**Background**

Owners of storage servers and workstations want fast solid-state cache, but many machines have no sockets for it. They need a low-profile PCI Express expansion card that carries two M.2 NVMe drives. The owner supplies the drives.

**Goals**

- Take two key-M drives, 22 mm wide and 80 or 110 mm long, single- or double-sided, with packages up to 1.5 mm high on either face.
- Show both drives to a host that offers one second-generation x4 link and cannot divide its lanes. Together they read at 1.5 GB/s or more.
- Keep drives drawing 8 W each at or below 70 °C in 35 °C air, with no airflow from the host.
- Show each drive's state from behind the closed host.
- Let the owner change drives on a bench with cross-head screwdrivers, with no more than one loose screw per drive.
- Survive 20 g shipping shocks, with nothing loose and drive cooling intact.

**Constraints**

- Low-profile card: 68.9 mm high from the finger edge, at most 167.65 mm long. Parts may stand 14.47 mm in front of the board and 2.67 mm behind. Slots are 20.32 mm apart and the next one may be occupied.
- Board 1.57 mm thick. The x4 edge has 64 contacts, with its key centre 59.05 mm from the bracket's outer face. Bracket 79.2 x 18.42 mm.
- The slot supplies 25 W in all: 2.1 A at 12 V and 3 A at 3.3 V. Each drive can draw 2.5 A at 3.3 V.
- Board bow at most 0.4 mm with drives fitted.
- Mass at most 200 g without drives.
- 20,000 cards a year.
- The maker assembles electronics and small metalwork. A machined part gets one set-up; moulds open in two halves, without slides.

## Design

**Two drives in a thin space**

The height of the card decides the layout. Above the finger edge the board's body is 57.15 mm high. Two 22 mm drives side by side, 22.5 mm apart on centres, take 44.5 mm of it. End to end, two 110 mm drives need 220 mm, against a card limit of 167.65 mm. On the back there is only 2.67 mm. So both lie on the front, parallel to the fingers, and the board is 147.15 mm long. Each drive's tail rests on a round post, a plain sleeve. One M2 screw through the drive's notch and the post clamps both to a nut behind the board, at 80 mm or, for a long drive, at 110 mm. A post with its own stud would need a 5 mm spanner to move it.

Giving each drive two lanes would need a host that splits its link, which the brief rules out. I use a 12-lane switch: four lanes to the host and four to each drive. The shared link carries 4 x 5 Gb/s x 8/10 = 16 Gb/s, or 2 GB/s. The bays fill the front, so the switch goes behind the board, 11 mm along from the key.

The drives can draw 5 A at 3.3 V and the slot gives 3 A, so their supply is converted from 12 V. At 90% efficiency, 16.5 W asks 1.5 A of the 2.1 A there.

**Cooling under 14.47 mm**

A drive's underside sits 2.45 mm over the board. Add 0.8 mm of drive, 1.2 mm of flash and 0.8 mm of squeezed thermal pad, and the heat sink's underside comes at 5.25 mm. An 8.8 mm sink tops out at 14.05 mm.

Without a fan, ten fins 6.9 mm high over the full 115 mm give about 0.016 m². At 10 W/m²K and 35 K that sheds some 5.6 W of the drives' 16 W, so a fan is needed. Standing on the fins, a 7.1 mm fan would reach 21 mm. I sink it into a round pocket at the end away from the bracket, where its top is flush with the fins. The pocket is 41.6 mm across for a 36 mm fan, which leaves 2.8 mm round the blades.

The sink is 6063 aluminium: extruded, sawn, milled from above in one set-up, then anodised. Its volume is about 19 cm³, so about 51 g. In copper it would weigh some 170 g and take the card past 200 g.

The air blows along the fins toward 26 hexagonal vents in the bracket. They open about 245 mm². Carrying 21 W at a 15 K rise takes 1.2 l/s; through the vents alone that is 4.9 m/s and 14 Pa of velocity pressure, over half of the fan's 25 Pa. Most of the air will therefore leave into the host.

**Pressing on packages of unknown height**

Flash packages vary from 1.2 to 1.5 mm. With the sink screwed down hard at 5.25 mm, a 1 mm pad would be squeezed by 20% on one drive and 50% on another. I let the sink float on four springs instead. Each shoulder screw stops on a 1 mm standoff, so the spring sets the force, whatever the torque.

The spring is 0.55 mm stainless wire, 5.1 mm across, with three active coils. Its rate is 70,000 x 0.55⁴ / (8 x 4.55³ x 3) = 2.8 N/mm. Squeezed from 8.5 to 5.65 mm it gives 8 N. Four give 32 N, or 37 kPa on six 12 x 12 mm pads. The sink can rise 0.35 mm to a step on the screws, and drop 0.25 mm onto four 5 mm rests, which keep it nearly level over an empty bay. A single drive then takes up to 25 N. Over that travel the force runs from 29 to 36 N. A 20 g shock on the sink, fan and pads, about 65 g, asks 13 N.

An E-clip keeps each screw in the sink. The thread is 2.4 mm long and the clip has 2.85 mm to travel before it meets the plate, so each screw comes free on its own.

Flash packages get 1 mm pads. Controllers are lower, about 0.9 mm, and get 1.5 mm pads. Die-cut sponge backs each drive: one 1.5 mm layer under a double-sided drive, two under a single-sided one.

**Keeping the board flat**

The springs pull the board's corners forward while the drives push its middle back. As a beam over the 106 mm between the screws, the bare board has a stiffness of 20 GPa x 18.4 mm⁴ = 3.7 x 10⁵ N mm². Under 36 N spread along it, it would bow about 1.5 mm.

A back plate of 0.8 mm galvanised steel carries this load. Flat, it adds only 2.4 mm⁴ and the bow is still over 0.6 mm. Bent into a shallow hat 2.05 mm deep, it has about 11 mm⁴ at its weakest section, through the opening for the core converter, and the lengthwise bow falls to about 0.2 mm. The plate also takes the switch's heat through a 0.5 mm pad squeezed into a 0.4 mm gap. Its flanges stand 0.45 mm off the tracks, on the rests' spigots and four pips.

**The end that faces out**

The bracket is 0.86 mm DC01 steel from a progressive die, zinc plated. Two lugs lie behind the board, with collars that lengthen their M2.5 threads to 1.76 mm. The status lamps sit flat on the board, 10.9 mm inside the bracket's outer face, so a moulded polycarbonate light pipe turns each one's light through 90° to a hole.

The back plate comes from a progressive die too. The fan, sockets, screws, clips, standoffs, rests, nuts and posts are bought.

**Order of assembly**

1. Solder the nuts and switch behind the board, then the standoffs, rests, sockets, film sensors and fan header in front.
2. Stake the light pipes, clamp the posts with the drive screws and stick down the first sponge pads.
3. Put the switch's pad in the back plate and screw the plate to the rests. Screw on the bracket.
4. Screw the fan into the sink, turning the impeller to reach each screw between blades. Add springs, shoulder screws, clips and pads.
5. Lower the sink, tighten its screws to their shoulders and plug in the fan. The owner later lifts the sink to fit drives.

**Check against the brief**

The model does not yet have the back plate's camber or the clamps' move inward, which are called for below.

- **Drive sizes:** both lengths fit. A controller 1.5 mm high would squeeze its pad by 43% even with the sink fully raised, so that case is to be tested. Pads reach only 69 mm from the contact edge, so packages farther along a 110 mm drive have no fitted pad. The box holds six loose 1 mm pads, three to a drive: two for these, as the sink reaches 101 mm, and one for a tall controller in place of the thick pad. Each added pad spreads the 32 N thinner; four more leave 22 kPa. The box also holds four pieces of 1.5 mm sponge, 30 x 20 mm, to back the far packages, as the fitted layers end at 71 mm.
- **One x4 link, 1.5 GB/s:** the switch needs no lane splitting. The line rate is 2 GB/s; the read speed is to be tested. The switch's tracks can be finished only to the data sheet of the chip we buy.
- **70 °C:** to be tested, also with the next slot filled. A neighbour at its own limit leaves only 2 mm over the fan's inlet. Drawing 1.2 l/s through that gap takes about 16 Pa of the fan's 25 Pa, so the flow must be worked out before release; a stronger fan may be needed.
- **State visible from behind:** each bay has its own lamp and light pipe; brightness is to be tested.
- **Changing drives:** met for both lengths, with one loose screw per drive and screwdrivers alone. Once the screw is out, the post is free too and is moved by hand. In an empty bay the same screw clamps the post for shipping; its end then stays 0.3 mm clear of the back plate.
- **20 g shock:** the clamp holds, 29 N against 13 N. The whole card is to be tested.
- **Card height:** met at nominal sizes. The board is 68.9 mm. The clamp screws have 5.5 mm heads, which cover the 5.1 mm springs and end 0.32 mm inside the board's edge; 7.2 mm heads would overhang it by 0.5 mm. The sink is 56.4 mm wide and ends 0.38 mm inside, more than the 0.3 mm that its holes and the standoffs' let it shift; at 57 mm it could overhang by 0.2 mm. The clips end only 0.08 mm inside, and a standoff can be soldered 0.1 mm off its place, which puts them just over it: the clamps must move inward. Their play is still to be checked.
- **Card length:** met, about 151 mm from the bracket's outer face to the fan lead.
- **Front, 14.47 mm:** met at nominal sizes, with 14.40 mm when the sink is fully raised. The 0.07 mm left is less than an extrusion may vary, so every sink's height is gauged. The standoffs' and screws' tolerances also set the rise, and are still to be added up.
- **Back, 2.67 mm:** 2.50 mm on a flat board. If the board bows 0.3 mm, the plate's middle stands 2.8 mm behind the plane of the board's edges, which is over: a miss at the bow I expect. The plate must be pressed with a camber toward the board, so that the drives push it flat; how much is to be worked out, then tested with and without drives.
- **Slot, key and bracket sizes:** met. The board is 1.57 mm thick, the key's centre is 59.05 mm from the bracket's outer face, and the bracket is 18.42 mm wide and 79.2 mm high to the underside of its top flange. The edge's 64 contacts are not modelled.
- **Power:** met by calculation; the converters are not modelled. Drives 16 W, switch 1.8 W, fan and losses about 3 W: 21 W of 25 W.
- **Bow, 0.4 mm:** I expect 0.3 mm once bending across the card is added; to be tested.
- **Mass:** met, at an estimated 150 g of 200 g: sink 51 g, back plate 34 g, board 26 g, bracket 11 g, the rest about 30 g.
- **One set-up, two-part moulds:** met. The sink's pocket, cuts and holes all open upward; the light pipe's mould parts along the plane of its bend.
- **20,000 a year:** the dies, extrusion and mould suit it; the assembly time is to be worked out.

design.py (build123d, millimetres) builds the pieces and their assembly, and ends with product, the parts list, where each made piece names the folder of its shop programs. Its other words: bodies: what moves as one, the first standing still; joins: how the copies of a body hold; joints: a tree, each at 0 in the pose drawn; flexible: thin and springy; stops: copies that meet at the end of a range; springs: their two ends; cables: drawn only; order: each copy with the way it comes from, and how far; show: about six seconds of the product at work; stands: false if it is held, hung or bolted down; mounted: what a wall, door or bench holds; set: formed after fitting; comes_out: pulls right out; prop: only held or worked on; part_of: the larger machine; yearly: how many are made in a year; spec: the ratings, loads, sizes and flows of such a product; turn: leaves its place by turning; tools: tool points with their payload.

FILE: design.py
from math import cos, dist, radians, sin, tan

from build123d import *


# Board, to PCIe CEM low profile: x from the bracket end, y up from the finger edge, z from its back
BOARD_L, BOARD_H, BOARD_T = 147.15, 68.9, 1.57
BODY_Y, EAR_Y, EAR_L, CORNER_R = 11.75, 4.5, 15, 1.8
KEY_X, KEY_W, KEY_H = 57.15, 1.9, 8.4  # PCIe x4 card edge
EDGE_X0, EDGE_X1, EDGE_CHAMFER = KEY_X - 12.15, KEY_X + 22.15, 0.5
BEVEL_ANGLE, BEVEL_DEPTH = 20, 1.3
TAB_X1 = EDGE_X0 - 3.65  # the blank tab keeps the card out of a PCI slot
TAB_X0 = TAB_X1 - 8
MOUNT_X, MOUNT_YS, MOUNT_HOLE, MOUNT_THREAD = 7.5, (9.5, 63.4), 2.7, 2.5
MID_Y = (BODY_Y + BOARD_H) / 2
PROG_AT, PROG_PINS, PROG_PITCH, PROG_HOLE = (15.2, 53.2), 5, 2, 0.8

# Fan connector, wire-to-board at 2 mm: z from the board's front
HEADER_AT, POLES, HEADER_PITCH, HEADER_HOLE, PIN = (141.2, 15.2), 4, 2, 0.75, 0.5
HEADER_L, HEADER_W, HEADER_H, HEADER_WALL, HEADER_FLOOR, PLUG_TOP, PLUG_GRIP = 9.9, 4.5, 6, 0.5, 1.5, 7.5, 0.04
PLUG_KEY = 4.4  # a rib in a slot of the header's wall lets the plug in one way only

# Bracket, to PCIe CEM low profile: x across from the board's back, y as on the board, z inward from its outer face
SHEET_T, BEND_R = 0.86, 0.5
BRACKET_X, BRACKET_W, BRACKET_H = KEY_X - 59.05, 18.42, 79.2
FRONT_EDGE, TOP_Y, NECK_EDGE = -17.15, 68.4, -2.3
REAR_EDGE, TIP_Y = FRONT_EDGE + BRACKET_W, TOP_Y - BRACKET_H
TONGUE_W, TONGUE_Y, TONGUE_R, SHOULDER_Y = 10.2, -3.5, 1.9, 0.6
KICK_L, KICK_ANGLE = 5, 5
TOP_L, TOP_R, SLOT_Z, SLOT_W, SLOT_DEPTH = 11.43, 1, 5.08, 4.42, 5.4
DIMPLE_X, DIMPLE_Z, DIMPLE_D, DIMPLE_H = -5.6, 8.3, 1.8, 0.7
FLANGE_L, RELIEF_W, RELIEF_DEPTH = 3.5, 1.8, 0.6
LUG_W, LUG_L, LUG_R, COLLAR_H = 6.8, 12.57, 1.3, 0.9
FLANGE_Y0, REAR_Y1, FRONT_Y1 = MOUNT_YS[0] - LUG_W / 2, MOUNT_YS[1] + LUG_W / 2, 63
REAR_ROOT, FRONT_ROOT, TOP_ROOT = -BEND_R, FRONT_EDGE + SHEET_T + BEND_R, TOP_Y - BEND_R
VENT_AF, VENT_X, VENT_Y, VENT_DX, VENT_DY = 3.3, -4, 1.7, 2.3, 3.92  # one thickness clear of the front bend
VENT_ROWS = ["02", "13", "02", "13", "024", "13", "024", "", "", "3", "4", "3", "4", "3", "4", "13", "02"]  # columns in each row
VENTS = [(VENT_X - int(c) * VENT_DX, VENT_Y + r * VENT_DY) for r, row in enumerate(VENT_ROWS) for c in row]
LAMP_YS, LAMP_Z, LAMP_HOLE = (55.2, 40.2), 4.2, 3.1

# Light pipe: x from its lamp, z from the board's front
LAMP_X, PIPE_D, PIPE_BEND, PIPE_GAP, PIPE_NOSE = 9, 2.5, 3.1, 1, -10.6
PEG_XS, PEG_D, PEG_HOLE, STAKE_D, STAKE_T, FOOT_L, FOOT_W = (-2.9, -5.6), 1.3, 1.5, 2.4, 0.6, 5, 1.6
PEG_L = BOARD_T + STAKE_T * (STAKE_D / PEG_D) ** 2  # before its end is staked

# Heat sink: about its middle, z from its underside
SINK_X, SINK_L, SINK_W, SINK_H, SINK_Z, PLATE_T = 77.3, 115, 56.4, 8.8, 5.25, 1.9
FINS, FIN_PITCH, FIN_TIP, FIN_ROOT, ROOT_R, TIP_R = 10, 3.5, 1.1, 1.5, 0.9, 0.3
LIP_KNEE, LIP_Y, LIP_Z, LIP_END, LIP_T = 16.9, 19.8, 5.8, 4.7, 1
CUTS, CUT_X, CUT_PITCH, CUT_R, CUT_W, CUT_DEPTH = 8, -50.5, 8.55, 27.5, 2, 5
POCKET_X, POCKET_D, POCKET_Z, LIP_GAP = 37.8, 41.6, 1.7, 26.4
CLAMP_DX, CLAMP_DY, CLAMP_HOLE = 106, 51, 3.4
CLAMPS = [(i * CLAMP_DX / 2, j * CLAMP_DY / 2) for i in (-1, 1) for j in (-1, 1)]

# Sprung clamp: heights from the board's front; at full float all stays under the 14.47 of PCIe CEM
HEAD_D, HEAD_T, HEAD_TOP, GUIDE_D, SHOULDER_D = 5.5, 1.5, 14.3, 3.7, 3
FLOAT = 0.35  # the sink rides up on the tallest M.2 packages, as far as the springs' guides
REST_H, REST_DX = 5, 93.5  # rests keep the sink level over an empty bay
RESTS = [(i * REST_DX / 2, j * CLAMP_DY / 2) for i in (-1, 1) for j in (-1, 1)]
STANDOFF_D, STANDOFF_H, SPIGOT_D, SPIGOT_L, SPIGOT_HOLE = 5.1, 1, 3.5, 1.4, 3.7
CLIP_Z, CLIP_D, CLIP_T, CLIP_MOUTH, GROOVE_D, GROOVE_W = 1.8, 6, 0.6, 1.94, 2.3, 0.65  # DIN 6799
CLAMP_THREAD, CLAMP_PITCH, CLAMP_THREAD_L = 2, 0.4, 2.4
SPRING_D, SPRING_WIRE, SPRING_COILS, SPRING_FREE = 5.1, 0.55, 3, 8.5  # 8 N each
SPRING_Z = SINK_Z + PLATE_T
SPRING_L = HEAD_TOP - HEAD_T - SPRING_Z

# Fan, a bought and balanced unit: about its axis, z from the pocket's floor
FAN_D, FAN_H, HUB_D, HUB_Z, BASE_D, BASE_T, EAR_D = 36, 7.1, 21, 2, 23, 0.9, 4.6
BLADES, BLADE_T, BLADE_Z0, BLADE_Z1, CAMBER, ROOT_BLEND = 9, 0.8, 3.1, 6.6, 0.35, 0.3
BLADE_STATIONS = [(9.4, 5, 3.2), (13.8, 11, 4.2), (18.2, 23, 5)]  # radius, angle and width of the forward-swept sections
GATE_D, MARK_D, MARK_AT, MARK_DEPTH = 0.8, 2.4, (0.3, -7), 0.15  # the mould's gate and ring mark on the hub
MOTOR_D, MOTOR_H, SHAFT_D = 15, 5.5, 2
FAN_HOLES, FAN_THREAD = [(-17.5, 0), (9.5, 11.4), (9.5, -11.4)], 1.6
LEAD_X, LEAD_W, WIRE_D = 19.6, 5, 0.9

# Drive bays, to M.2 socket 3, key M, 4.2 high, for single- and double-sided drives: x from the drive's contact edge, z from the board's front
BAY_X, BAY_YS, BAY_LENGTHS = 33.5, (MID_Y + 11.25, MID_Y - 11.25), (80, 110)
DRIVE_W, DRIVE_T, DRIVE_Z, CONTACT_W, M_KEY_Y = 22, 0.8, 2.45, 19.85, 6.125
CONTROLLER_X, CONTROLLER, FLASH_XS, FLASH = 19, (15, 15, 0.9), (41, 63), (14, 18, 1.2)
SOCKET_H, SOCKET_PEG_X, SOCKET_PEGS = 4.2, 1.75, ((-10, 1.1), (10, 1.6))
POST_D, POST_HOLE, POST_THREAD, POST_SCREW_L, NOTCH_D, LOCATOR_H, SLANT = 5.5, 2.2, 2, 6, 3.5, 0.6, 20  # the posts move to the far nuts for long drives
NUT_D, NUT_HOLE, NUT_FLANGE_D, NUT_FLANGE_T = 4.1, 4.3, 5.6, 1.2
PAD_W, PAD_R, PAD_T, THICK_PAD_T = 12, 1, 1, 1.5  # one to a package: thin on 1.2 to 1.5 high, thick on 0.9 to 1.2
SPACER_X, SPACER_L, SPACER_W, SPACER_T, WINDOW_L, WINDOW_W = 41, 60, 20, 1.5, 28, 10  # one backs a double-sided drive, two a single-sided one
SENSOR_X, SENSOR_L, SENSOR_W, SENSOR_T = 45, 25, 5, 0.2  # its tip lies between spacer and drive

# Switch and back plate, within the 2.67 of PCIe CEM: the plate spreads the switch's heat, and bears the springs for the board
SWITCH_AT, SWITCH_W, SWITCH_H, SWITCH_PAD_T, SWITCH_WATTS = (KEY_X + 11, BAY_YS[1]), 15, 1.3, 0.5, 1.8  # behind the board, as the bays fill the front
BACK_L, BACK_W, BACK_T, BACK_H, BACK_R, BACK_HOLE = 100, 56.5, 0.8, 2.5, 2, 2.4
BACK_GAP, BACK_KNEE, BACK_SLOPE, BACK_BEND = 0.45, 22.6, 40, 0.8  # its flanges stand clear of the tracks, on the rests' spigots and on four pips
BACK_RISE = BACK_H - BACK_T - BACK_GAP
CROWN_Y = BACK_KNEE - BACK_RISE / tan(radians(BACK_SLOPE))
PIP_D, PIP_DX = 2, 42
PIPS = [(i * PIP_DX / 2, j * CLAMP_DY / 2) for i in (-1, 1) for j in (-1, 1)]
CORE_AT, OPENING_AT, OPENING_L, OPENING_W = (95, 28.5), (16.5, -4.5), 18, 20  # the core converter stands in an opening

CARD = Location((0, 0, -TIP_Y), (90, 0, 0))
UP, DOWN = (Align.CENTER, Align.CENTER, Align.MIN), (Align.CENTER, Align.CENTER, Align.MAX)


def front(x, y, z=0):
    """A place on the board's front."""
    return CARD * Pos(x, y, BOARD_T + z)


def on_sink(x, y, z=0):
    return front(SINK_X + x, MID_Y + y, z)


def back(x, y, z=0):
    """A place on the board's back, facing away from it."""
    return CARD * Pos(x, y, -z) * Rot(180, 0, 0)


def rounded(corners):
    """A face from corners (x, y, radius)."""
    with BuildSketch() as face:
        Polygon(*[c[:2] for c in corners], align=None)
        for radius in {c[2] for c in corners} - {0}:
            vertices = face.vertices()
            fillet([min(vertices, key=lambda v: dist((v.X, v.Y), (x, y))) for x, y, r in corners if r == radius], radius)
    return face.sketch


def board_outline():
    r, c = CORNER_R, EDGE_CHAMFER
    key0, key1 = KEY_X - KEY_W / 2, KEY_X + KEY_W / 2
    with BuildSketch() as outline:
        add(rounded([(0, EAR_Y, 1), (EAR_L, EAR_Y, r), (EAR_L, BODY_Y, r), (TAB_X0, BODY_Y, r), (TAB_X0, EAR_Y, r), (TAB_X1, EAR_Y, r),
                     (TAB_X1, BODY_Y, r), (EDGE_X0, BODY_Y, r), (EDGE_X0, c, 0), (EDGE_X0 + c, 0, 0), (key0 - c, 0, 0), (key0, c, 0),
                     (key1, c, 0), (key1 + c, 0, 0), (EDGE_X1 - c, 0, 0), (EDGE_X1, c, 0), (EDGE_X1, BODY_Y, 0.5),
                     (BOARD_L, BODY_Y, 1), (BOARD_L, BOARD_H, 1), (0, BOARD_H, 1)]))
        with Locations((KEY_X, 0)):
            SlotOverall(2 * KEY_H, KEY_W, rotation=90, mode=Mode.SUBTRACT)
    return outline.sketch


def make_board():
    holes = [(MOUNT_X, y, MOUNT_HOLE) for y in MOUNT_YS]
    holes += [(SINK_X + x, MID_Y + y, SPIGOT_HOLE) for x, y in CLAMPS + RESTS]
    holes += [(BAY_X + x, y, NUT_HOLE) for x in BAY_LENGTHS for y in BAY_YS]
    holes += [(BAY_X + SOCKET_PEG_X, y + dy, d) for y in BAY_YS for dy, d in SOCKET_PEGS]
    holes += [(LAMP_X + x, y, PEG_HOLE) for x in PEG_XS for y in LAMP_YS]
    with BuildPart() as board:
        extrude(board_outline(), BOARD_T)
        with BuildSketch():
            for x, y, d in holes:
                with Locations((x, y)):
                    Circle(d / 2)
            with Locations(PROG_AT), GridLocations(0, PROG_PITCH, 1, PROG_PINS):
                Circle(PROG_HOLE / 2)
            with Locations(HEADER_AT), GridLocations(HEADER_PITCH, 0, POLES, 1):
                Circle(HEADER_HOLE / 2)
        extrude(amount=BOARD_T, mode=Mode.SUBTRACT)
        with BuildSketch(Plane.YZ):
            for z, way in ((0, 1), (BOARD_T, -1)):
                with Locations((BEVEL_DEPTH, z)):
                    Rectangle(2 * BEVEL_DEPTH, 1, rotation=-way * BEVEL_ANGLE, align=(Align.MAX, Align.MAX if way > 0 else Align.MIN))
        extrude(amount=BOARD_L, mode=Mode.SUBTRACT)
    return board.part


def web_edges():
    """The bracket's rear and front edge, from the tongue to the flanges' roots."""
    middle = (FRONT_EDGE + REAR_EDGE) / 2
    edges = []
    for way, edge, root in ((1, REAR_EDGE, REAR_ROOT), (-1, FRONT_EDGE, FRONT_ROOT)):
        tongue, relief = middle + way * TONGUE_W / 2, root - way * RELIEF_DEPTH
        edges.append([(tongue, TONGUE_Y, 1), (edge, SHOULDER_Y, 1.5), (edge, FLANGE_Y0 - RELIEF_W, 1),
                      (relief, FLANGE_Y0 - RELIEF_W, 0.8), (relief, FLANGE_Y0, 0.55)])
    return edges


def fold(plane, angle, leg, width):
    """A bend and its leg, which leave the plane's origin along its x and turn toward its y."""
    with BuildPart() as flange:
        with BuildSketch(plane):
            with BuildLine():
                arc = JernArc((0, 0), (1, 0), BEND_R + SHEET_T / 2, angle)
                PolarLine(arc @ 1, leg, angle)
            trace(line_width=SHEET_T)
        extrude(amount=width)
    return flange.part


def make_bracket():
    t, bend = SHEET_T, SHEET_T + BEND_R
    rear, fore = web_edges()
    kick_y, relief = TIP_Y + KICK_L, FRONT_ROOT + RELIEF_DEPTH
    with BuildPart() as bracket:
        with BuildSketch():
            add(rounded([(fore[0][0], kick_y, 0), (rear[0][0], kick_y, 0), *rear, (REAR_ROOT, FLANGE_Y0, 0), (REAR_ROOT, REAR_Y1, 0),
                         (NECK_EDGE, REAR_Y1, 0.5), (NECK_EDGE, TOP_ROOT, 0), (FRONT_EDGE, TOP_ROOT, 0), (FRONT_EDGE, FRONT_Y1 + RELIEF_W, 1),
                         (relief, FRONT_Y1 + RELIEF_W, 0.8), (relief, FRONT_Y1, 0.55), (FRONT_ROOT, FRONT_Y1, 0), (FRONT_ROOT, FLANGE_Y0, 0), *fore[::-1]]))
            with Locations(*VENTS):
                RegularPolygon(VENT_AF / 2, 6, major_radius=False, rotation=30, mode=Mode.SUBTRACT)
            with Locations(*[(-BOARD_T - LAMP_Z, y) for y in LAMP_YS]):
                Circle(LAMP_HOLE / 2, mode=Mode.SUBTRACT)
        extrude(amount=t)
        add(fold(Plane((REAR_ROOT, REAR_Y1, t / 2), (1, 0, 0), (0, -1, 0)), 90, FLANGE_L - bend, REAR_Y1 - FLANGE_Y0))
        add(fold(Plane((FRONT_ROOT, FLANGE_Y0, t / 2), (-1, 0, 0), (0, 1, 0)), 90, FLANGE_L - bend, FRONT_Y1 - FLANGE_Y0))
        add(fold(Plane((NECK_EDGE, TOP_ROOT, t / 2), (0, 1, 0), (-1, 0, 0)), 90, TOP_L - BEND_R, NECK_EDGE - FRONT_EDGE))
        add(fold(Plane((fore[0][0], kick_y, t / 2), (0, -1, 0), (1, 0, 0)), KICK_ANGLE, KICK_L - 0.1, TONGUE_W))
        short = bracket.edges().filter_by(lambda e: abs(e.length - t) < 0.01)
        fillet(short.filter_by(lambda e: e.center().Y < TIP_Y + 0.3), TONGUE_R)
        fillet(bracket.edges().filter_by(Axis.Y).group_by(Axis.Z)[0], TOP_R)
        fillet(bracket.edges().filter_by(Axis.X).group_by(Axis.Z)[-1].filter_by(lambda e: e.center().X < FRONT_ROOT), TOP_R)
        # Lugs behind the board, with tapped collars
        with BuildSketch(Plane.YZ):
            with Locations(*[(y, FLANGE_L) for y in MOUNT_YS]):
                lugs = Rectangle(LUG_W, LUG_L - FLANGE_L, align=(Align.CENTER, Align.MIN))
            fillet(lugs.vertices().group_by(Axis.Y)[-1], LUG_R)
        extrude(amount=t)
        with Locations(*[Location((0, y, MOUNT_X - BRACKET_X), (0, 90, 0)) for y in MOUNT_YS]):
            Cylinder((MOUNT_THREAD + t) / 2, t + COLLAR_H, align=UP)
            Cylinder(MOUNT_THREAD / 2, t + COLLAR_H, align=UP, mode=Mode.SUBTRACT)
        # Slot for the chassis screw, and the dimple that bears on the chassis
        with BuildSketch(Plane.XZ.offset(-TOP_Y)):
            with Locations((FRONT_EDGE, -SLOT_Z)):
                SlotOverall(2 * SLOT_DEPTH, SLOT_W)
        extrude(amount=-t, mode=Mode.SUBTRACT)
        for y, mode in ((TOP_Y, Mode.ADD), (TOP_Y + t, Mode.SUBTRACT)):
            with Locations(Location((DIMPLE_X, y, -DIMPLE_Z), (90, 0, 0))):
                Cone(DIMPLE_D / 2 + DIMPLE_H, DIMPLE_D / 2, DIMPLE_H, align=UP, mode=mode)
    return bracket.part


def sink_section():
    """The extruded profile: round-bottomed channels, and a lip on each outer fin."""
    half = []
    for k in range(FINS // 2):
        y = (k + 0.5) * FIN_PITCH
        half += [(y - FIN_ROOT / 2, PLATE_T, ROOT_R), (y - FIN_TIP / 2, SINK_H, TIP_R), (y + FIN_TIP / 2, SINK_H, TIP_R), (y + FIN_ROOT / 2, PLATE_T, ROOT_R)]
    half[-2:] = [(LIP_KNEE, SINK_H, TIP_R), (LIP_Y, LIP_Z, TIP_R), (LIP_Y, LIP_END, 0.4), (LIP_Y - LIP_T, LIP_END, 0.4), (LIP_Y - LIP_T, LIP_Z - 0.4, TIP_R),
                 (y + 0.65, SINK_H - 0.9, 0.4), (y + FIN_ROOT / 2, PLATE_T, 0.5), (SINK_W / 2, PLATE_T, 0.2), (SINK_W / 2, 0, 0.2)]
    return rounded([(-y, z, r) for y, z, r in half] + half[::-1])


def make_heat_sink():
    with BuildSketch() as cross_cut:
        with Locations((CUT_R, 0)):
            Circle(CUT_R + CUT_W / 2)
            Circle(CUT_R - CUT_W / 2, mode=Mode.SUBTRACT)
        split(bisect_by=Plane.YZ.offset(CUT_R / 2), keep=Keep.BOTTOM)
    with BuildPart() as sink:
        with BuildSketch(Plane.YZ):
            add(sink_section())
        extrude(amount=SINK_L / 2, both=True)
        with Locations((POCKET_X, 0, PLATE_T)):
            Box(LIP_GAP, SINK_W, SINK_H, align=UP, mode=Mode.SUBTRACT)
        with Locations((POCKET_X, 0, POCKET_Z)):
            Cylinder(POCKET_D / 2, SINK_H, align=UP, mode=Mode.SUBTRACT)
            with Locations(*FAN_HOLES):
                Hole(FAN_THREAD / 2)
        with Locations(*CLAMPS):
            Hole(CLAMP_HOLE / 2)
        with BuildSketch(Plane.XY.offset(SINK_H)):
            with Locations(*[(CUT_X + k * CUT_PITCH, 0) for k in range(CUTS)]):
                add(cross_cut.sketch)
        extrude(amount=-CUT_DEPTH, mode=Mode.SUBTRACT)
    return sink.part


def make_back_plate():
    """A hat section, z from the outside of its crown toward the board."""
    half = [(CROWN_Y, BACK_T / 2), (BACK_KNEE, BACK_T / 2 + BACK_RISE), (BACK_W / 2, BACK_T / 2 + BACK_RISE)]
    with BuildPart() as plate:
        with BuildSketch(Plane.YZ):
            with BuildLine():
                FilletPolyline(*[(-y, z) for y, z in half[::-1]], *half, radius=BACK_BEND + BACK_T / 2)
            trace(line_width=BACK_T)
        extrude(amount=BACK_L / 2, both=True)
        with BuildSketch():
            RectangleRounded(BACK_L, BACK_W, BACK_R)
            with Locations(*RESTS):
                Circle(BACK_HOLE / 2, mode=Mode.SUBTRACT)
            with Locations(OPENING_AT):
                RectangleRounded(OPENING_L, OPENING_W, BACK_R, mode=Mode.SUBTRACT)
        extrude(amount=BACK_H, mode=Mode.INTERSECT)
        for z, mode in ((BACK_H, Mode.ADD), (BACK_H - BACK_T, Mode.SUBTRACT)):
            with Locations(*[(x, y, z) for x, y in PIPS]):
                Cylinder(PIP_D / 2, BACK_GAP, align=DOWN, mode=mode)
    return plate.part


def cross_recess(span):
    """A driver's cross, from z = 0 down."""
    with BuildPart() as recess:
        Cone(span / 6, span / 2, span * 0.4, align=DOWN)
        with BuildSketch():
            Rectangle(span, span / 4)
            Rectangle(span / 4, span)
            Rectangle(span / 2.4, span / 2.4)
        extrude(amount=-span, mode=Mode.INTERSECT)
    return recess.part


def make_screw(d, length, head_d, head_t):
    with BuildPart() as screw:
        Cylinder(head_d / 2, head_t, align=UP)
        fillet(screw.edges().sort_by(Axis.Z)[-1], head_t / 2)
        Cylinder(d / 2, length, align=DOWN)
        with Locations((0, 0, head_t)):
            add(cross_recess(d), mode=Mode.SUBTRACT)
    return screw.part

def make_shoulder_screw():
    with BuildPart() as screw:
        with Locations((0, 0, HEAD_TOP)):
            Cylinder(HEAD_D / 2, HEAD_T, align=DOWN)
            fillet(screw.edges().sort_by(Axis.Z)[-1], 0.5)
            Cylinder(GUIDE_D / 2, HEAD_TOP - SPRING_Z - FLOAT, align=DOWN)
            Cylinder(SHOULDER_D / 2, HEAD_TOP - STANDOFF_H, align=DOWN)
            add(cross_recess(3.8), rotation=(0, 0, -15), mode=Mode.SUBTRACT)
        with Locations((0, 0, CLIP_Z)):
            Cylinder(SHOULDER_D / 2, GROOVE_W, align=UP, mode=Mode.SUBTRACT)
            Cylinder(GROOVE_D / 2, GROOVE_W, align=UP)
        with Locations((0, 0, STANDOFF_H)):
            Cylinder(CLAMP_THREAD / 2, CLAMP_THREAD_L, align=DOWN)
    return screw.part


def make_clip():
    with BuildPart() as clip:
        with BuildSketch():
            Circle(CLIP_D / 2)
            Circle(GROOVE_D / 2, mode=Mode.SUBTRACT)
            Rectangle(CLIP_D, CLIP_MOUTH, align=(Align.MIN, Align.CENTER), mode=Mode.SUBTRACT)
        extrude(amount=CLIP_T)
    return clip.part


def make_spring():
    # The room that its coils take
    with BuildPart() as spring:
        Cylinder(SPRING_D / 2, SPRING_L, align=UP)
        Hole(SPRING_D / 2 - SPRING_WIRE)
    return spring.part

def make_bush(d, height, spigot_d, spigot_l, bore):
    """A standoff or nut, with its seat on z = 0."""
    with BuildPart() as bush:
        Cylinder(d / 2, height, align=UP)
        chamfer(bush.edges().sort_by(Axis.Z)[-1], 0.2)
        Cylinder(spigot_d / 2, spigot_l, align=DOWN)
        Hole(bore / 2)
    return bush.part


def make_post():
    """A sleeve round the drive's screw, whose top enters the drive's notch."""
    with BuildPart() as post:
        Cylinder(POST_D / 2, DRIVE_Z, align=UP)
        Cylinder(NOTCH_D / 2 - 0.1, DRIVE_Z + LOCATOR_H, align=UP)
        Hole(POST_HOLE / 2)
    return post.part


def make_light_pipe(staked=True):
    with BuildPart() as pipe:
        with BuildLine(Plane.XZ):
            FilletPolyline((0, PIPE_GAP), (0, LAMP_Z), (PIPE_NOSE, LAMP_Z), radius=PIPE_BEND)
        with BuildSketch(Plane.XY.offset(PIPE_GAP)):
            Circle(PIPE_D / 2)
        sweep()
        with Locations((sum(PEG_XS) / 2, 0)):
            Box(FOOT_L, FOOT_W, LAMP_Z, align=UP)
        with Locations(*[(x, 0) for x in PEG_XS]):
            Cylinder(PEG_D / 2, BOARD_T if staked else PEG_L, align=DOWN)
            if staked:
                with Locations((0, 0, -BOARD_T)):
                    Cylinder(STAKE_D / 2, STAKE_T, align=DOWN)
    return pipe.part


def make_motor_stator():
    # A flat motor on a three-eared base, under the hub
    with BuildPart() as stator:
        with BuildSketch():
            Circle(BASE_D / 2)
            for x, y in FAN_HOLES:
                SlotCenterPoint((x / 2, y / 2), (x, y), EAR_D)
            Rectangle(LEAD_X, LEAD_W, align=(Align.MIN, Align.CENTER))
            with Locations(*FAN_HOLES):
                Circle(FAN_THREAD / 2 + 0.15, mode=Mode.SUBTRACT)
        extrude(amount=BASE_T)
        with BuildSketch(Plane.YZ.offset(LEAD_X)):  # a bridge holds the wires clear of the blades
            with Locations((0, BASE_T + WIRE_D / 2)):
                Rectangle(LEAD_W, WIRE_D + 1.2)
                Rectangle(POLES * WIRE_D, WIRE_D, mode=Mode.SUBTRACT)
        extrude(amount=-1)
        Cylinder(HUB_D / 2, HUB_Z - 0.5, align=UP)
        Cylinder(MOTOR_D / 2, MOTOR_H, align=UP)
        with Locations((0, 0, MOTOR_H)):
            Hole(SHAFT_D / 2 + 0.02, MOTOR_H - 1)
    return stator.part


def blade_station(radius, angle, width):
    """The plane of a blade's section, and its camber line from trailing to leading edge."""
    outward = Vector(1, 0).rotate(Axis.Z, angle)
    plane = Plane(outward * radius, outward.rotate(Axis.Z, 90), outward)
    return plane, [(-width / 2, BLADE_Z0), (-CAMBER, (BLADE_Z0 + BLADE_Z1) / 2 + CAMBER), (width / 2, BLADE_Z1)]


def make_impeller():
    with BuildPart() as blade:
        for station in BLADE_STATIONS:
            plane, camber = blade_station(*station)
            with BuildSketch(plane):
                SlotArc(Edge.make_three_point_arc(*camber), BLADE_T)
        loft()
        Cylinder(FAN_D / 2, FAN_H, align=UP, mode=Mode.INTERSECT)
    with BuildPart() as impeller:
        with BuildSketch(Plane.XY.offset(HUB_Z)):
            Circle(HUB_D / 2)
        extrude(amount=FAN_H - HUB_Z, taper=0.5)
        fillet(impeller.edges().sort_by(Axis.Z)[-1], 0.25)
        with PolarLocations(0, BLADES):
            add(blade.part)
        fillet(impeller.edges(Select.NEW), ROOT_BLEND)
        Cylinder(MOTOR_D / 2 + 0.3, MOTOR_H + 0.5, align=UP, mode=Mode.SUBTRACT)
        with Locations((0, 0, 1)):
            Cylinder(SHAFT_D / 2, MOTOR_H, align=UP)
        with BuildSketch(Plane.XY.offset(FAN_H)):
            Circle(GATE_D / 2)
            with Locations(MARK_AT):
                Circle(MARK_D / 2)
        extrude(amount=-MARK_DEPTH, mode=Mode.SUBTRACT)
    return impeller.part


def make_header():
    with BuildPart() as header:
        Box(HEADER_L, HEADER_W, HEADER_H, align=UP)
        offset(amount=-HEADER_WALL, openings=header.faces().sort_by(Axis.Z)[-1])
        with Locations((0, HEADER_W / 2)):
            Box(PLUG_KEY + 0.2, HEADER_W, HEADER_H, align=UP, mode=Mode.SUBTRACT)
        Box(HEADER_L, HEADER_W, HEADER_FLOOR, align=UP)
        with GridLocations(HEADER_PITCH, 0, POLES, 1):
            Box(PIN, PIN, 3.4, align=DOWN)
            Box(PIN, PIN, 5, align=UP)
    return header.part


def make_plug():
    with BuildPart() as plug:
        with Locations((0, 0, PLUG_TOP)):
            Box(HEADER_L - 2 * HEADER_WALL, HEADER_W - 2 * HEADER_WALL + PLUG_GRIP, PLUG_TOP - HEADER_FLOOR, align=DOWN)
            Box(PLUG_KEY, HEADER_W / 2, PLUG_TOP - HEADER_FLOOR, align=(Align.CENTER, Align.MIN, Align.MAX))
            Box(HEADER_L, HEADER_W - HEADER_WALL, 1.4, align=DOWN)
            with GridLocations(HEADER_PITCH, 0, POLES, 1):
                Box(1.4, 1.8, 0.8, align=DOWN, mode=Mode.SUBTRACT)
        with GridLocations(HEADER_PITCH, 0, POLES, 1):
            Box(PIN, PIN, 5.2, align=UP, mode=Mode.SUBTRACT)
    return plug.part


def make_socket():
    with BuildPart() as socket:
        Box(7.6, DRIVE_W - 0.1, SOCKET_H, align=UP)
        with BuildSketch(Plane.XZ):
            Polygon((0, DRIVE_Z), (4, DRIVE_Z), (4, DRIVE_Z + DRIVE_T + 4 * tan(radians(SLANT))), (0, DRIVE_Z + DRIVE_T), align=None)
        extrude(amount=CONTACT_W / 2 + 0.1, both=True, mode=Mode.SUBTRACT)
        with Locations((0, M_KEY_Y, DRIVE_Z)):
            Box(2.5, 1.1, DRIVE_T, align=(Align.MIN, Align.CENTER, Align.MIN))
        for y, d in SOCKET_PEGS:
            with Locations((SOCKET_PEG_X, y)):
                Cylinder(d / 2 - 0.05, 0.8, align=DOWN)
    return socket.part


def make_drive():
    length = BAY_LENGTHS[0]
    with BuildPart() as drive:
        with BuildSketch():
            Rectangle(length, CONTACT_W, align=(Align.MIN, Align.CENTER))
            with Locations((length, 0)):
                Rectangle(length - 4, DRIVE_W, align=(Align.MAX, Align.CENTER))
                Circle(NOTCH_D / 2, mode=Mode.SUBTRACT)
            with Locations((0, M_KEY_Y)):
                SlotOverall(7, 1.2, mode=Mode.SUBTRACT)
        extrude(amount=DRIVE_T)
        with Locations((CONTROLLER_X, 0, DRIVE_T)):
            Box(*CONTROLLER, align=UP)
        with Locations(*[(x, 0, DRIVE_T) for x in FLASH_XS]):
            Box(*FLASH, align=UP)
    return drive.part


def make_switch_chip():
    with BuildPart() as chip:
        Box(SWITCH_W, SWITCH_W, SWITCH_H, align=UP)
    return chip.part


def make_thermal_pad(thickness=PAD_T):
    with BuildPart() as pad:
        with BuildSketch():
            RectangleRounded(PAD_W, PAD_W, PAD_R)
        extrude(amount=thickness)
    return pad.part


def make_controller_pad():
    return make_thermal_pad(THICK_PAD_T)


def make_switch_pad():
    return make_thermal_pad(SWITCH_PAD_T)


def make_spacer_pad():
    with BuildPart() as pad:
        with BuildSketch():
            RectangleRounded(SPACER_L, SPACER_W, PAD_R)
            RectangleRounded(WINDOW_L, WINDOW_W, PAD_R, mode=Mode.SUBTRACT)
        extrude(amount=SPACER_T)
    return pad.part


def make_sensor():
    """A film thermistor, which rises from its soldered foot through the spacers' window."""
    foot, knee = 2, -SENSOR_L / 2
    upper = [(foot, SENSOR_T), (-foot, SENSOR_T), (knee, DRIVE_Z), (foot - SENSOR_L, DRIVE_Z)]
    with BuildPart() as sensor:
        with BuildSketch(Plane.XZ):
            Polygon(*upper, *[(x, z - SENSOR_T) for x, z in upper[::-1]], align=None)
        extrude(amount=SENSOR_W / 2, both=True)
    return sensor.part


if __name__ == "__main__":
    fan_at = on_sink(POCKET_X, 0, SINK_Z + POCKET_Z)
    bracket_screw, fan_screw = make_screw(MOUNT_THREAD, 4, 5, 2.1), make_screw(FAN_THREAD, 2.5, 3.2, 1.3)
    drive_screw, plate_screw = make_screw(POST_THREAD, POST_SCREW_L, 4.5, 0.8), make_screw(CLAMP_THREAD, 4, 4.5, 0.8)
    standoff = make_bush(STANDOFF_D, STANDOFF_H, SPIGOT_D, SPIGOT_L, CLAMP_THREAD)
    rest = make_bush(STANDOFF_D, REST_H, SPIGOT_D, BOARD_T + BACK_GAP, CLAMP_THREAD)
    nut = make_bush(NUT_FLANGE_D, NUT_FLANGE_T, NUT_D, SPIGOT_L, POST_THREAD)
    assembly = Compound(children=[
        CARD * make_board(),  # Board-1
        Plane((BRACKET_X, 0, -TIP_Y), (0, 1, 0), (1, 0, 0)).location * make_bracket(),  # Bracket-1
        *[front(MOUNT_X, y) * bracket_screw for y in MOUNT_YS],  # Bracket screw
        *[front(LAMP_X, y) * make_light_pipe() for y in LAMP_YS],  # Light pipe
        *[on_sink(x, y) * standoff for x, y in CLAMPS],  # Standoff
        *[on_sink(x, y) * rest for x, y in RESTS],  # Rest
        back(*SWITCH_AT) * make_switch_chip(),  # Switch chip-1
        back(*SWITCH_AT, BACK_H - BACK_T - SWITCH_PAD_T) * make_switch_pad(),  # Switch pad-1
        on_sink(0, 0, -BOARD_T - BACK_H) * make_back_plate(),  # Back plate-1
        *[back(SINK_X + x, MID_Y + y, BACK_GAP + BACK_T) * plate_screw for x, y in RESTS],  # Plate screw
        *[front(BAY_X, y) * make_socket() for y in BAY_YS],  # Drive socket
        *[front(BAY_X + SENSOR_X, y) * make_sensor() for y in BAY_YS],  # Sensor
        *[back(BAY_X + x, y) * nut for x in BAY_LENGTHS for y in BAY_YS],  # Post nut
        *[front(BAY_X + BAY_LENGTHS[0], y) * make_post() for y in BAY_YS],  # Drive post
        *[front(BAY_X + SPACER_X, y, z) * make_spacer_pad() for z in (0, DRIVE_Z / 2) for y in BAY_YS],  # Spacer pad
        *[front(BAY_X, y, DRIVE_Z) * make_drive() for y in BAY_YS],  # Drive
        *[front(BAY_X + BAY_LENGTHS[0], y, DRIVE_Z + DRIVE_T) * drive_screw for y in BAY_YS],  # Drive screw
        *[front(BAY_X + x, y, SINK_Z - PAD_T) * make_thermal_pad() for x in FLASH_XS for y in BAY_YS],  # Thermal pad
        *[front(BAY_X + CONTROLLER_X, y, SINK_Z - THICK_PAD_T) * make_controller_pad() for y in BAY_YS],  # Controller pad
        on_sink(0, 0, SINK_Z) * make_heat_sink(),  # Heat sink-1
        *[on_sink(x, y) * make_shoulder_screw() for x, y in CLAMPS],  # Shoulder screw
        *[on_sink(x, y, SPRING_Z) * make_spring() for x, y in CLAMPS],  # Spring
        *[on_sink(x, y, CLIP_Z) * make_clip() for x, y in CLAMPS],  # Clip
        fan_at * make_motor_stator(),  # Motor stator-1
        fan_at * make_impeller(),  # Fan impeller-1
        *[fan_at * Pos(x, y, BASE_T) * fan_screw for x, y in FAN_HOLES],  # Fan screw
        front(*HEADER_AT) * make_header(),  # Fan header-1
        front(*HEADER_AT) * make_plug(),  # Fan plug-1
    ])


def each(name, count):
    return [f"{name}-{k + 1}" for k in range(count)]


def at(place):
    return [round(v, 2) for v in place.position]


def thread(male, d, pitch, z0, z1):
    return {"male": male, "d": d, "pitch": pitch, "from": [0, 0, z0], "to": [0, 0, z1]}


def fan_wire(k, colour):
    """One of the fan's four wires, from the motor round the sink's end into the plug."""
    side, pin = (k - 1.5) * WIRE_D, HEADER_AT[0] + (k - 1.5) * HEADER_PITCH
    return {"d": WIRE_D, "finish": colour + " plastic", "through": [
        ["sink", at(on_sink(POCKET_X + HUB_D / 2, side, SINK_Z + POCKET_Z + BASE_T + WIRE_D / 2)), [1, 0, 0]],
        ["sink", at(on_sink(POCKET_X + LEAD_X, side, SINK_Z + POCKET_Z + BASE_T + WIRE_D / 2)), [1, 0, 0]],
        ["frame", at(front(141, 44.5 + side, 8.4)), [1, 0, 0]],
        ["frame", at(front(147, 32, 9.5 - side)), [0.2, -0.1, -1]],
        ["frame", at(front(148.5, 18, 11.5 - side)), [0, -0.1, -1]],
        ["frame", at(front(pin + 2.5, HEADER_AT[1] - 0.8, 11.5 - side)), [-1, 0, 0]],
        ["frame", at(front(pin, HEADER_AT[1], PLUG_TOP - 0.8)), [0, 1, 0]]]}


OUT, IN, UNDER_SENSOR = [0, -1, 0], [0, 1, 0], [[-6, 0, 0], [0, -10, 0]]
UNDONE = round(360 * (SINK_Z - CLIP_Z - CLIP_T) / CLAMP_PITCH)
PADS = [*each("Thermal pad", 4), *each("Controller pad", 2)]
FAN = "frameless heat sink fan 36 x 7, 12 V 1 W, four wires, 4 CFM 25 Pa, balanced"
product = {
    "name": "Dual M.2 NVMe PCIe expansion card",
    "yearly": 20000,
    "pieces": {
        "Board": {"folder": "board", "material": "FR4", "finish": "#5a1f4a plastic"},
        "Bracket": {"folder": "bracket", "material": "steel DC01", "finish": "zinc steel"},
        "Heat sink": {"folder": "heat_sink", "material": "aluminium 6063-T6", "finish": "#f0a878 anodised"},
        "Spring": {"folder": "spring", "material": "stainless steel 304", "finish": "stainless steel"},
        "Back plate": {"folder": "back_plate", "material": "galvanised steel DX51D", "finish": "zinc steel"},
        "Light pipe": {"folder": "light_pipe", "material": "PC", "finish": "clear", "set": True},
        # Ultra-soft ceramic-filled gap filler, 5 W/mK, which gives a fifth at 40 kPa
        "Thermal pad": {"folder": "thermal_pad", "material": "silicone", "finish": "grey rubber"},
        "Controller pad": {"folder": "controller_pad", "material": "silicone", "finish": "grey rubber"},
        "Switch pad": {"folder": "switch_pad", "material": "silicone", "finish": "grey rubber"},
        "Spacer pad": {"folder": "spacer_pad", "material": "foam", "finish": "black rubber"},  # EPDM sponge, which gives a quarter at 30 kPa
        "Bracket screw": {"bought": "ISO7045 M2.5x4"},  # fitted with thread lock
        "Fan screw": {"bought": "ISO7045 M1.6x2.5"},  # fitted with thread lock
        "Clip": {"bought": "DIN6799 2.3"},
        "Shoulder screw": {"bought": "captive heat sink shoulder screw 3 x 11.8, M2, 5.5 head, cross recess, hardened", "material": "steel", "finish": "nickel", "grams": 1.1,
                           "threads": [thread(True, CLAMP_THREAD, CLAMP_PITCH, STANDOFF_H, STANDOFF_H - CLAMP_THREAD_L)]},
        "Standoff": {"bought": "surface-mount standoff M2 x 1, tinned", "material": "steel", "finish": "tin", "grams": 0.2,
                     "threads": [thread(False, CLAMP_THREAD, CLAMP_PITCH, STANDOFF_H, -SPIGOT_L)]},
        "Rest": {"bought": "surface-mount standoff M2 x 5, long spigot, tinned", "material": "steel", "finish": "tin", "grams": 0.8,
                 "threads": [thread(False, CLAMP_THREAD, CLAMP_PITCH, REST_H, -BOARD_T - BACK_GAP)]},
        "Plate screw": {"bought": "wafer-head screw M2 x 4, thread lock", "material": "steel", "finish": "nickel", "grams": 0.2, "threads": [thread(True, CLAMP_THREAD, CLAMP_PITCH, 0, -4)]},
        "Switch chip": {"bought": f"PCIe Gen2 switch chip, 12 lanes, BGA-196, {SWITCH_WATTS} W", "material": "epoxy", "finish": "black plastic", "grams": 0.6},
        "Post nut": {"bought": "surface-mount nut M2, tinned", "material": "steel", "finish": "tin", "grams": 0.3, "threads": [thread(False, POST_THREAD, 0.4, NUT_FLANGE_T, -SPIGOT_L)]},
        "Drive post": {"bought": "M.2 sleeve 5.5 x 2.45, bore 2.2, with a 3.3 collar", "material": "brass", "finish": "nickel", "grams": 0.45},
        "Drive screw": {"bought": "wafer-head screw M2 x 6", "material": "steel", "finish": "nickel", "grams": 0.25, "threads": [thread(True, POST_THREAD, 0.4, 0, -POST_SCREW_L)]},
        "Drive socket": {"bought": "M.2 socket, key M, 67 contacts, 4.2 high", "material": "LCP", "finish": "black plastic", "grams": 1},
        "Drive": {"bought": "M.2 2280 NVMe drive 8 W", "material": "FR4", "finish": "black plastic", "grams": 8, "prop": True},
        "Sensor": {"bought": "film thermistor 10k", "material": "polyimide", "finish": "#c8781e plastic", "grams": 0.1, "flexible": True},
        "Motor stator": {"bought": FAN, "material": "PBT-GF30 V0", "finish": "black plastic", "grams": 4},
        "Fan impeller": {"bought": FAN, "material": "PBT-GF30 V0", "finish": "#303034 plastic", "grams": 5},
        "Fan header": {"bought": "polarised wire-to-board header, 4 poles at 2 mm", "material": "PA6", "finish": "white plastic", "grams": 0.3},
        "Fan plug": {"bought": "polarised crimp plug, 4 poles at 2 mm", "material": "PA6", "finish": "white plastic", "grams": 0.2},
    },
    "bodies": {"frame": ["Board-1"],
               "sink": ["Heat sink-1", *PADS, "Motor stator-1", *each("Fan screw", 3)],
               "impeller": ["Fan impeller-1"],
               **{f"screw {k}": [f"Shoulder screw-{k}", f"Clip-{k}"] for k in (1, 2, 3, 4)}},
    "joins": [*[[c, "Board-1", "solder"] for c in [*each("Standoff", 4), *each("Rest", 4), *each("Post nut", 4), *each("Drive socket", 2), *each("Sensor", 2), "Switch chip-1", "Fan header-1"]],
              *[[c, "Board-1", "stake"] for c in each("Light pipe", 2)],
              # The first spacer suits every drive and stays; the second comes loose in the box, and peels off again
              *[[f"Spacer pad-{k}", under, "glue"] for k, under in enumerate(["Board-1", "Board-1", *each("Spacer pad", 2)], 1)],
              *[[c, "Heat sink-1", "glue"] for c in PADS], ["Switch pad-1", "Back plate-1", "glue"],  # the pads cling by their own tack
              ["Fan plug-1", "Fan header-1", "press"]],  # held by its contacts, and pulled off by hand
    "joints": [{"name": "lift", "type": "slide", "on": "frame", "moves": "sink", "at": at(on_sink(0, 0, SINK_Z)), "axis": OUT, "range": [REST_H - SINK_Z, FLOAT]},
               {"name": "fan", "type": "hinge", "on": "sink", "moves": "impeller", "at": at(on_sink(POCKET_X, 0, SINK_Z + POCKET_Z)), "axis": OUT},
               # Each screw comes free on its own; then the cooler lifts off with all four
               *[{"name": f"undo {k}", "type": "screw", "on": "frame", "moves": f"screw {k}", "at": at(on_sink(x, y)), "axis": OUT, "pitch": CLAMP_PITCH,
                  "range": [0, UNDONE], "comes_out": True} for k, (x, y) in enumerate(CLAMPS, 1)]],
    "stops": [{"joint": "lift", "at": REST_H - SINK_Z, "between": ["Heat sink-1", "Rest-1"]},
              {"joint": "lift", "at": FLOAT, "between": ["Heat sink-1", "Shoulder screw-1"]},
              *[{"joint": f"undo {k}", "at": turn, "between": pair} for k in (1, 2, 3, 4)
                for turn, pair in ((0, [f"Shoulder screw-{k}", f"Standoff-{k}"]), (UNDONE, [f"Clip-{k}", "Heat sink-1"]))]],
    "springs": [{"copy": f"Spring-{k}", "from": ["sink", at(on_sink(x, y, SPRING_Z))], "to": [f"screw {k}", at(on_sink(x, y, SPRING_Z + SPRING_L))]} for k, (x, y) in enumerate(CLAMPS, 1)],
    "cables": [fan_wire(k, colour) for k, colour in enumerate(("black", "yellow", "green", "blue"))],

    "order": [
        {"put": ["Board-1"]},
        {"put": [*each("Post nut", 4), "Switch chip-1"], "from": IN, "travel": 6},
        {"put": [*each("Standoff", 4), *each("Rest", 4), *each("Drive socket", 2), *each("Sensor", 2), "Fan header-1"], "from": OUT, "travel": 8},
        {"put": [*each("Light pipe", 2), *each("Drive post", 2)], "from": OUT, "travel": 10},
        {"put": each("Spacer pad", 2), "path": UNDER_SENSOR},
        {"group": "plate", "steps": [{"put": ["Back plate-1"]}, {"put": ["Switch pad-1"], "from": OUT, "travel": 6}]},
        {"put": ["@plate"], "from": IN, "travel": 8},
        {"put": each("Plate screw", 4), "from": IN, "travel": 8},
        {"put": ["Bracket-1"], "from": [-1, 0, 0], "travel": 16},
        {"put": each("Bracket screw", 2), "from": OUT, "travel": 20},
        # The drive screws clamp the posts until the owner takes them out, adds a spacer for a single-sided drive, pushes the drive in at a slant and swings it down
        {"put": each("Spacer pad", 4)[2:], "path": UNDER_SENSOR},
        {"put": each("Drive", 2), "turn": {"at": at(front(BAY_X, MID_Y, DRIVE_Z + DRIVE_T)), "axis": [0, 0, -1], "angle": SLANT},
         "from": [cos(radians(SLANT)), -sin(radians(SLANT)), 0], "travel": 12},
        {"put": each("Drive screw", 2), "from": OUT, "travel": 10},
        {"group": "cooler", "steps": [
            {"put": ["Heat sink-1"]},
            {"put": ["Motor stator-1", "Fan impeller-1"], "from": OUT, "travel": 12},
            {"put": each("Fan screw", 3), "from": OUT, "travel": 12},  # each between two blades, as the impeller is turned
            {"put": each("Spring", 4), "from": OUT, "travel": 10},
            {"put": each("Shoulder screw", 4), "from": OUT, "travel": 16},
            {"put": each("Clip", 4), "from": [-1, 0, 0], "travel": 8},
            {"put": PADS, "from": IN, "travel": 8}]},
        {"put": ["@cooler"], "from": OUT, "travel": 20},  # its screws are turned in to their shoulders
        {"put": ["Fan plug-1"], "from": OUT, "travel": 15}],
    "show": [{"light": True, "seconds": 0.5}, {"move": {"fan": 2160}, "seconds": 5, "steady": True}],
    "stands": False, "mounted": ["Bracket-1"], "part_of": "storage server",
    "spec": {"mates": [["Board-1", "PCIe card"], ["Bracket-1", "PCIe bracket"], ["Drive-1", "M.2 card"]],
             "swap": {"pull": [0, 0, 1], "grip": "Bracket-1", "tools": True},
             # The fan draws over its hub, and most of the air leaves into the host, not by the vents
             "air": {"in": [1, 0, 0], "watts": 21, "rise": 15}, "volts": 12, "watts": 21, "rpm": 6000},
}
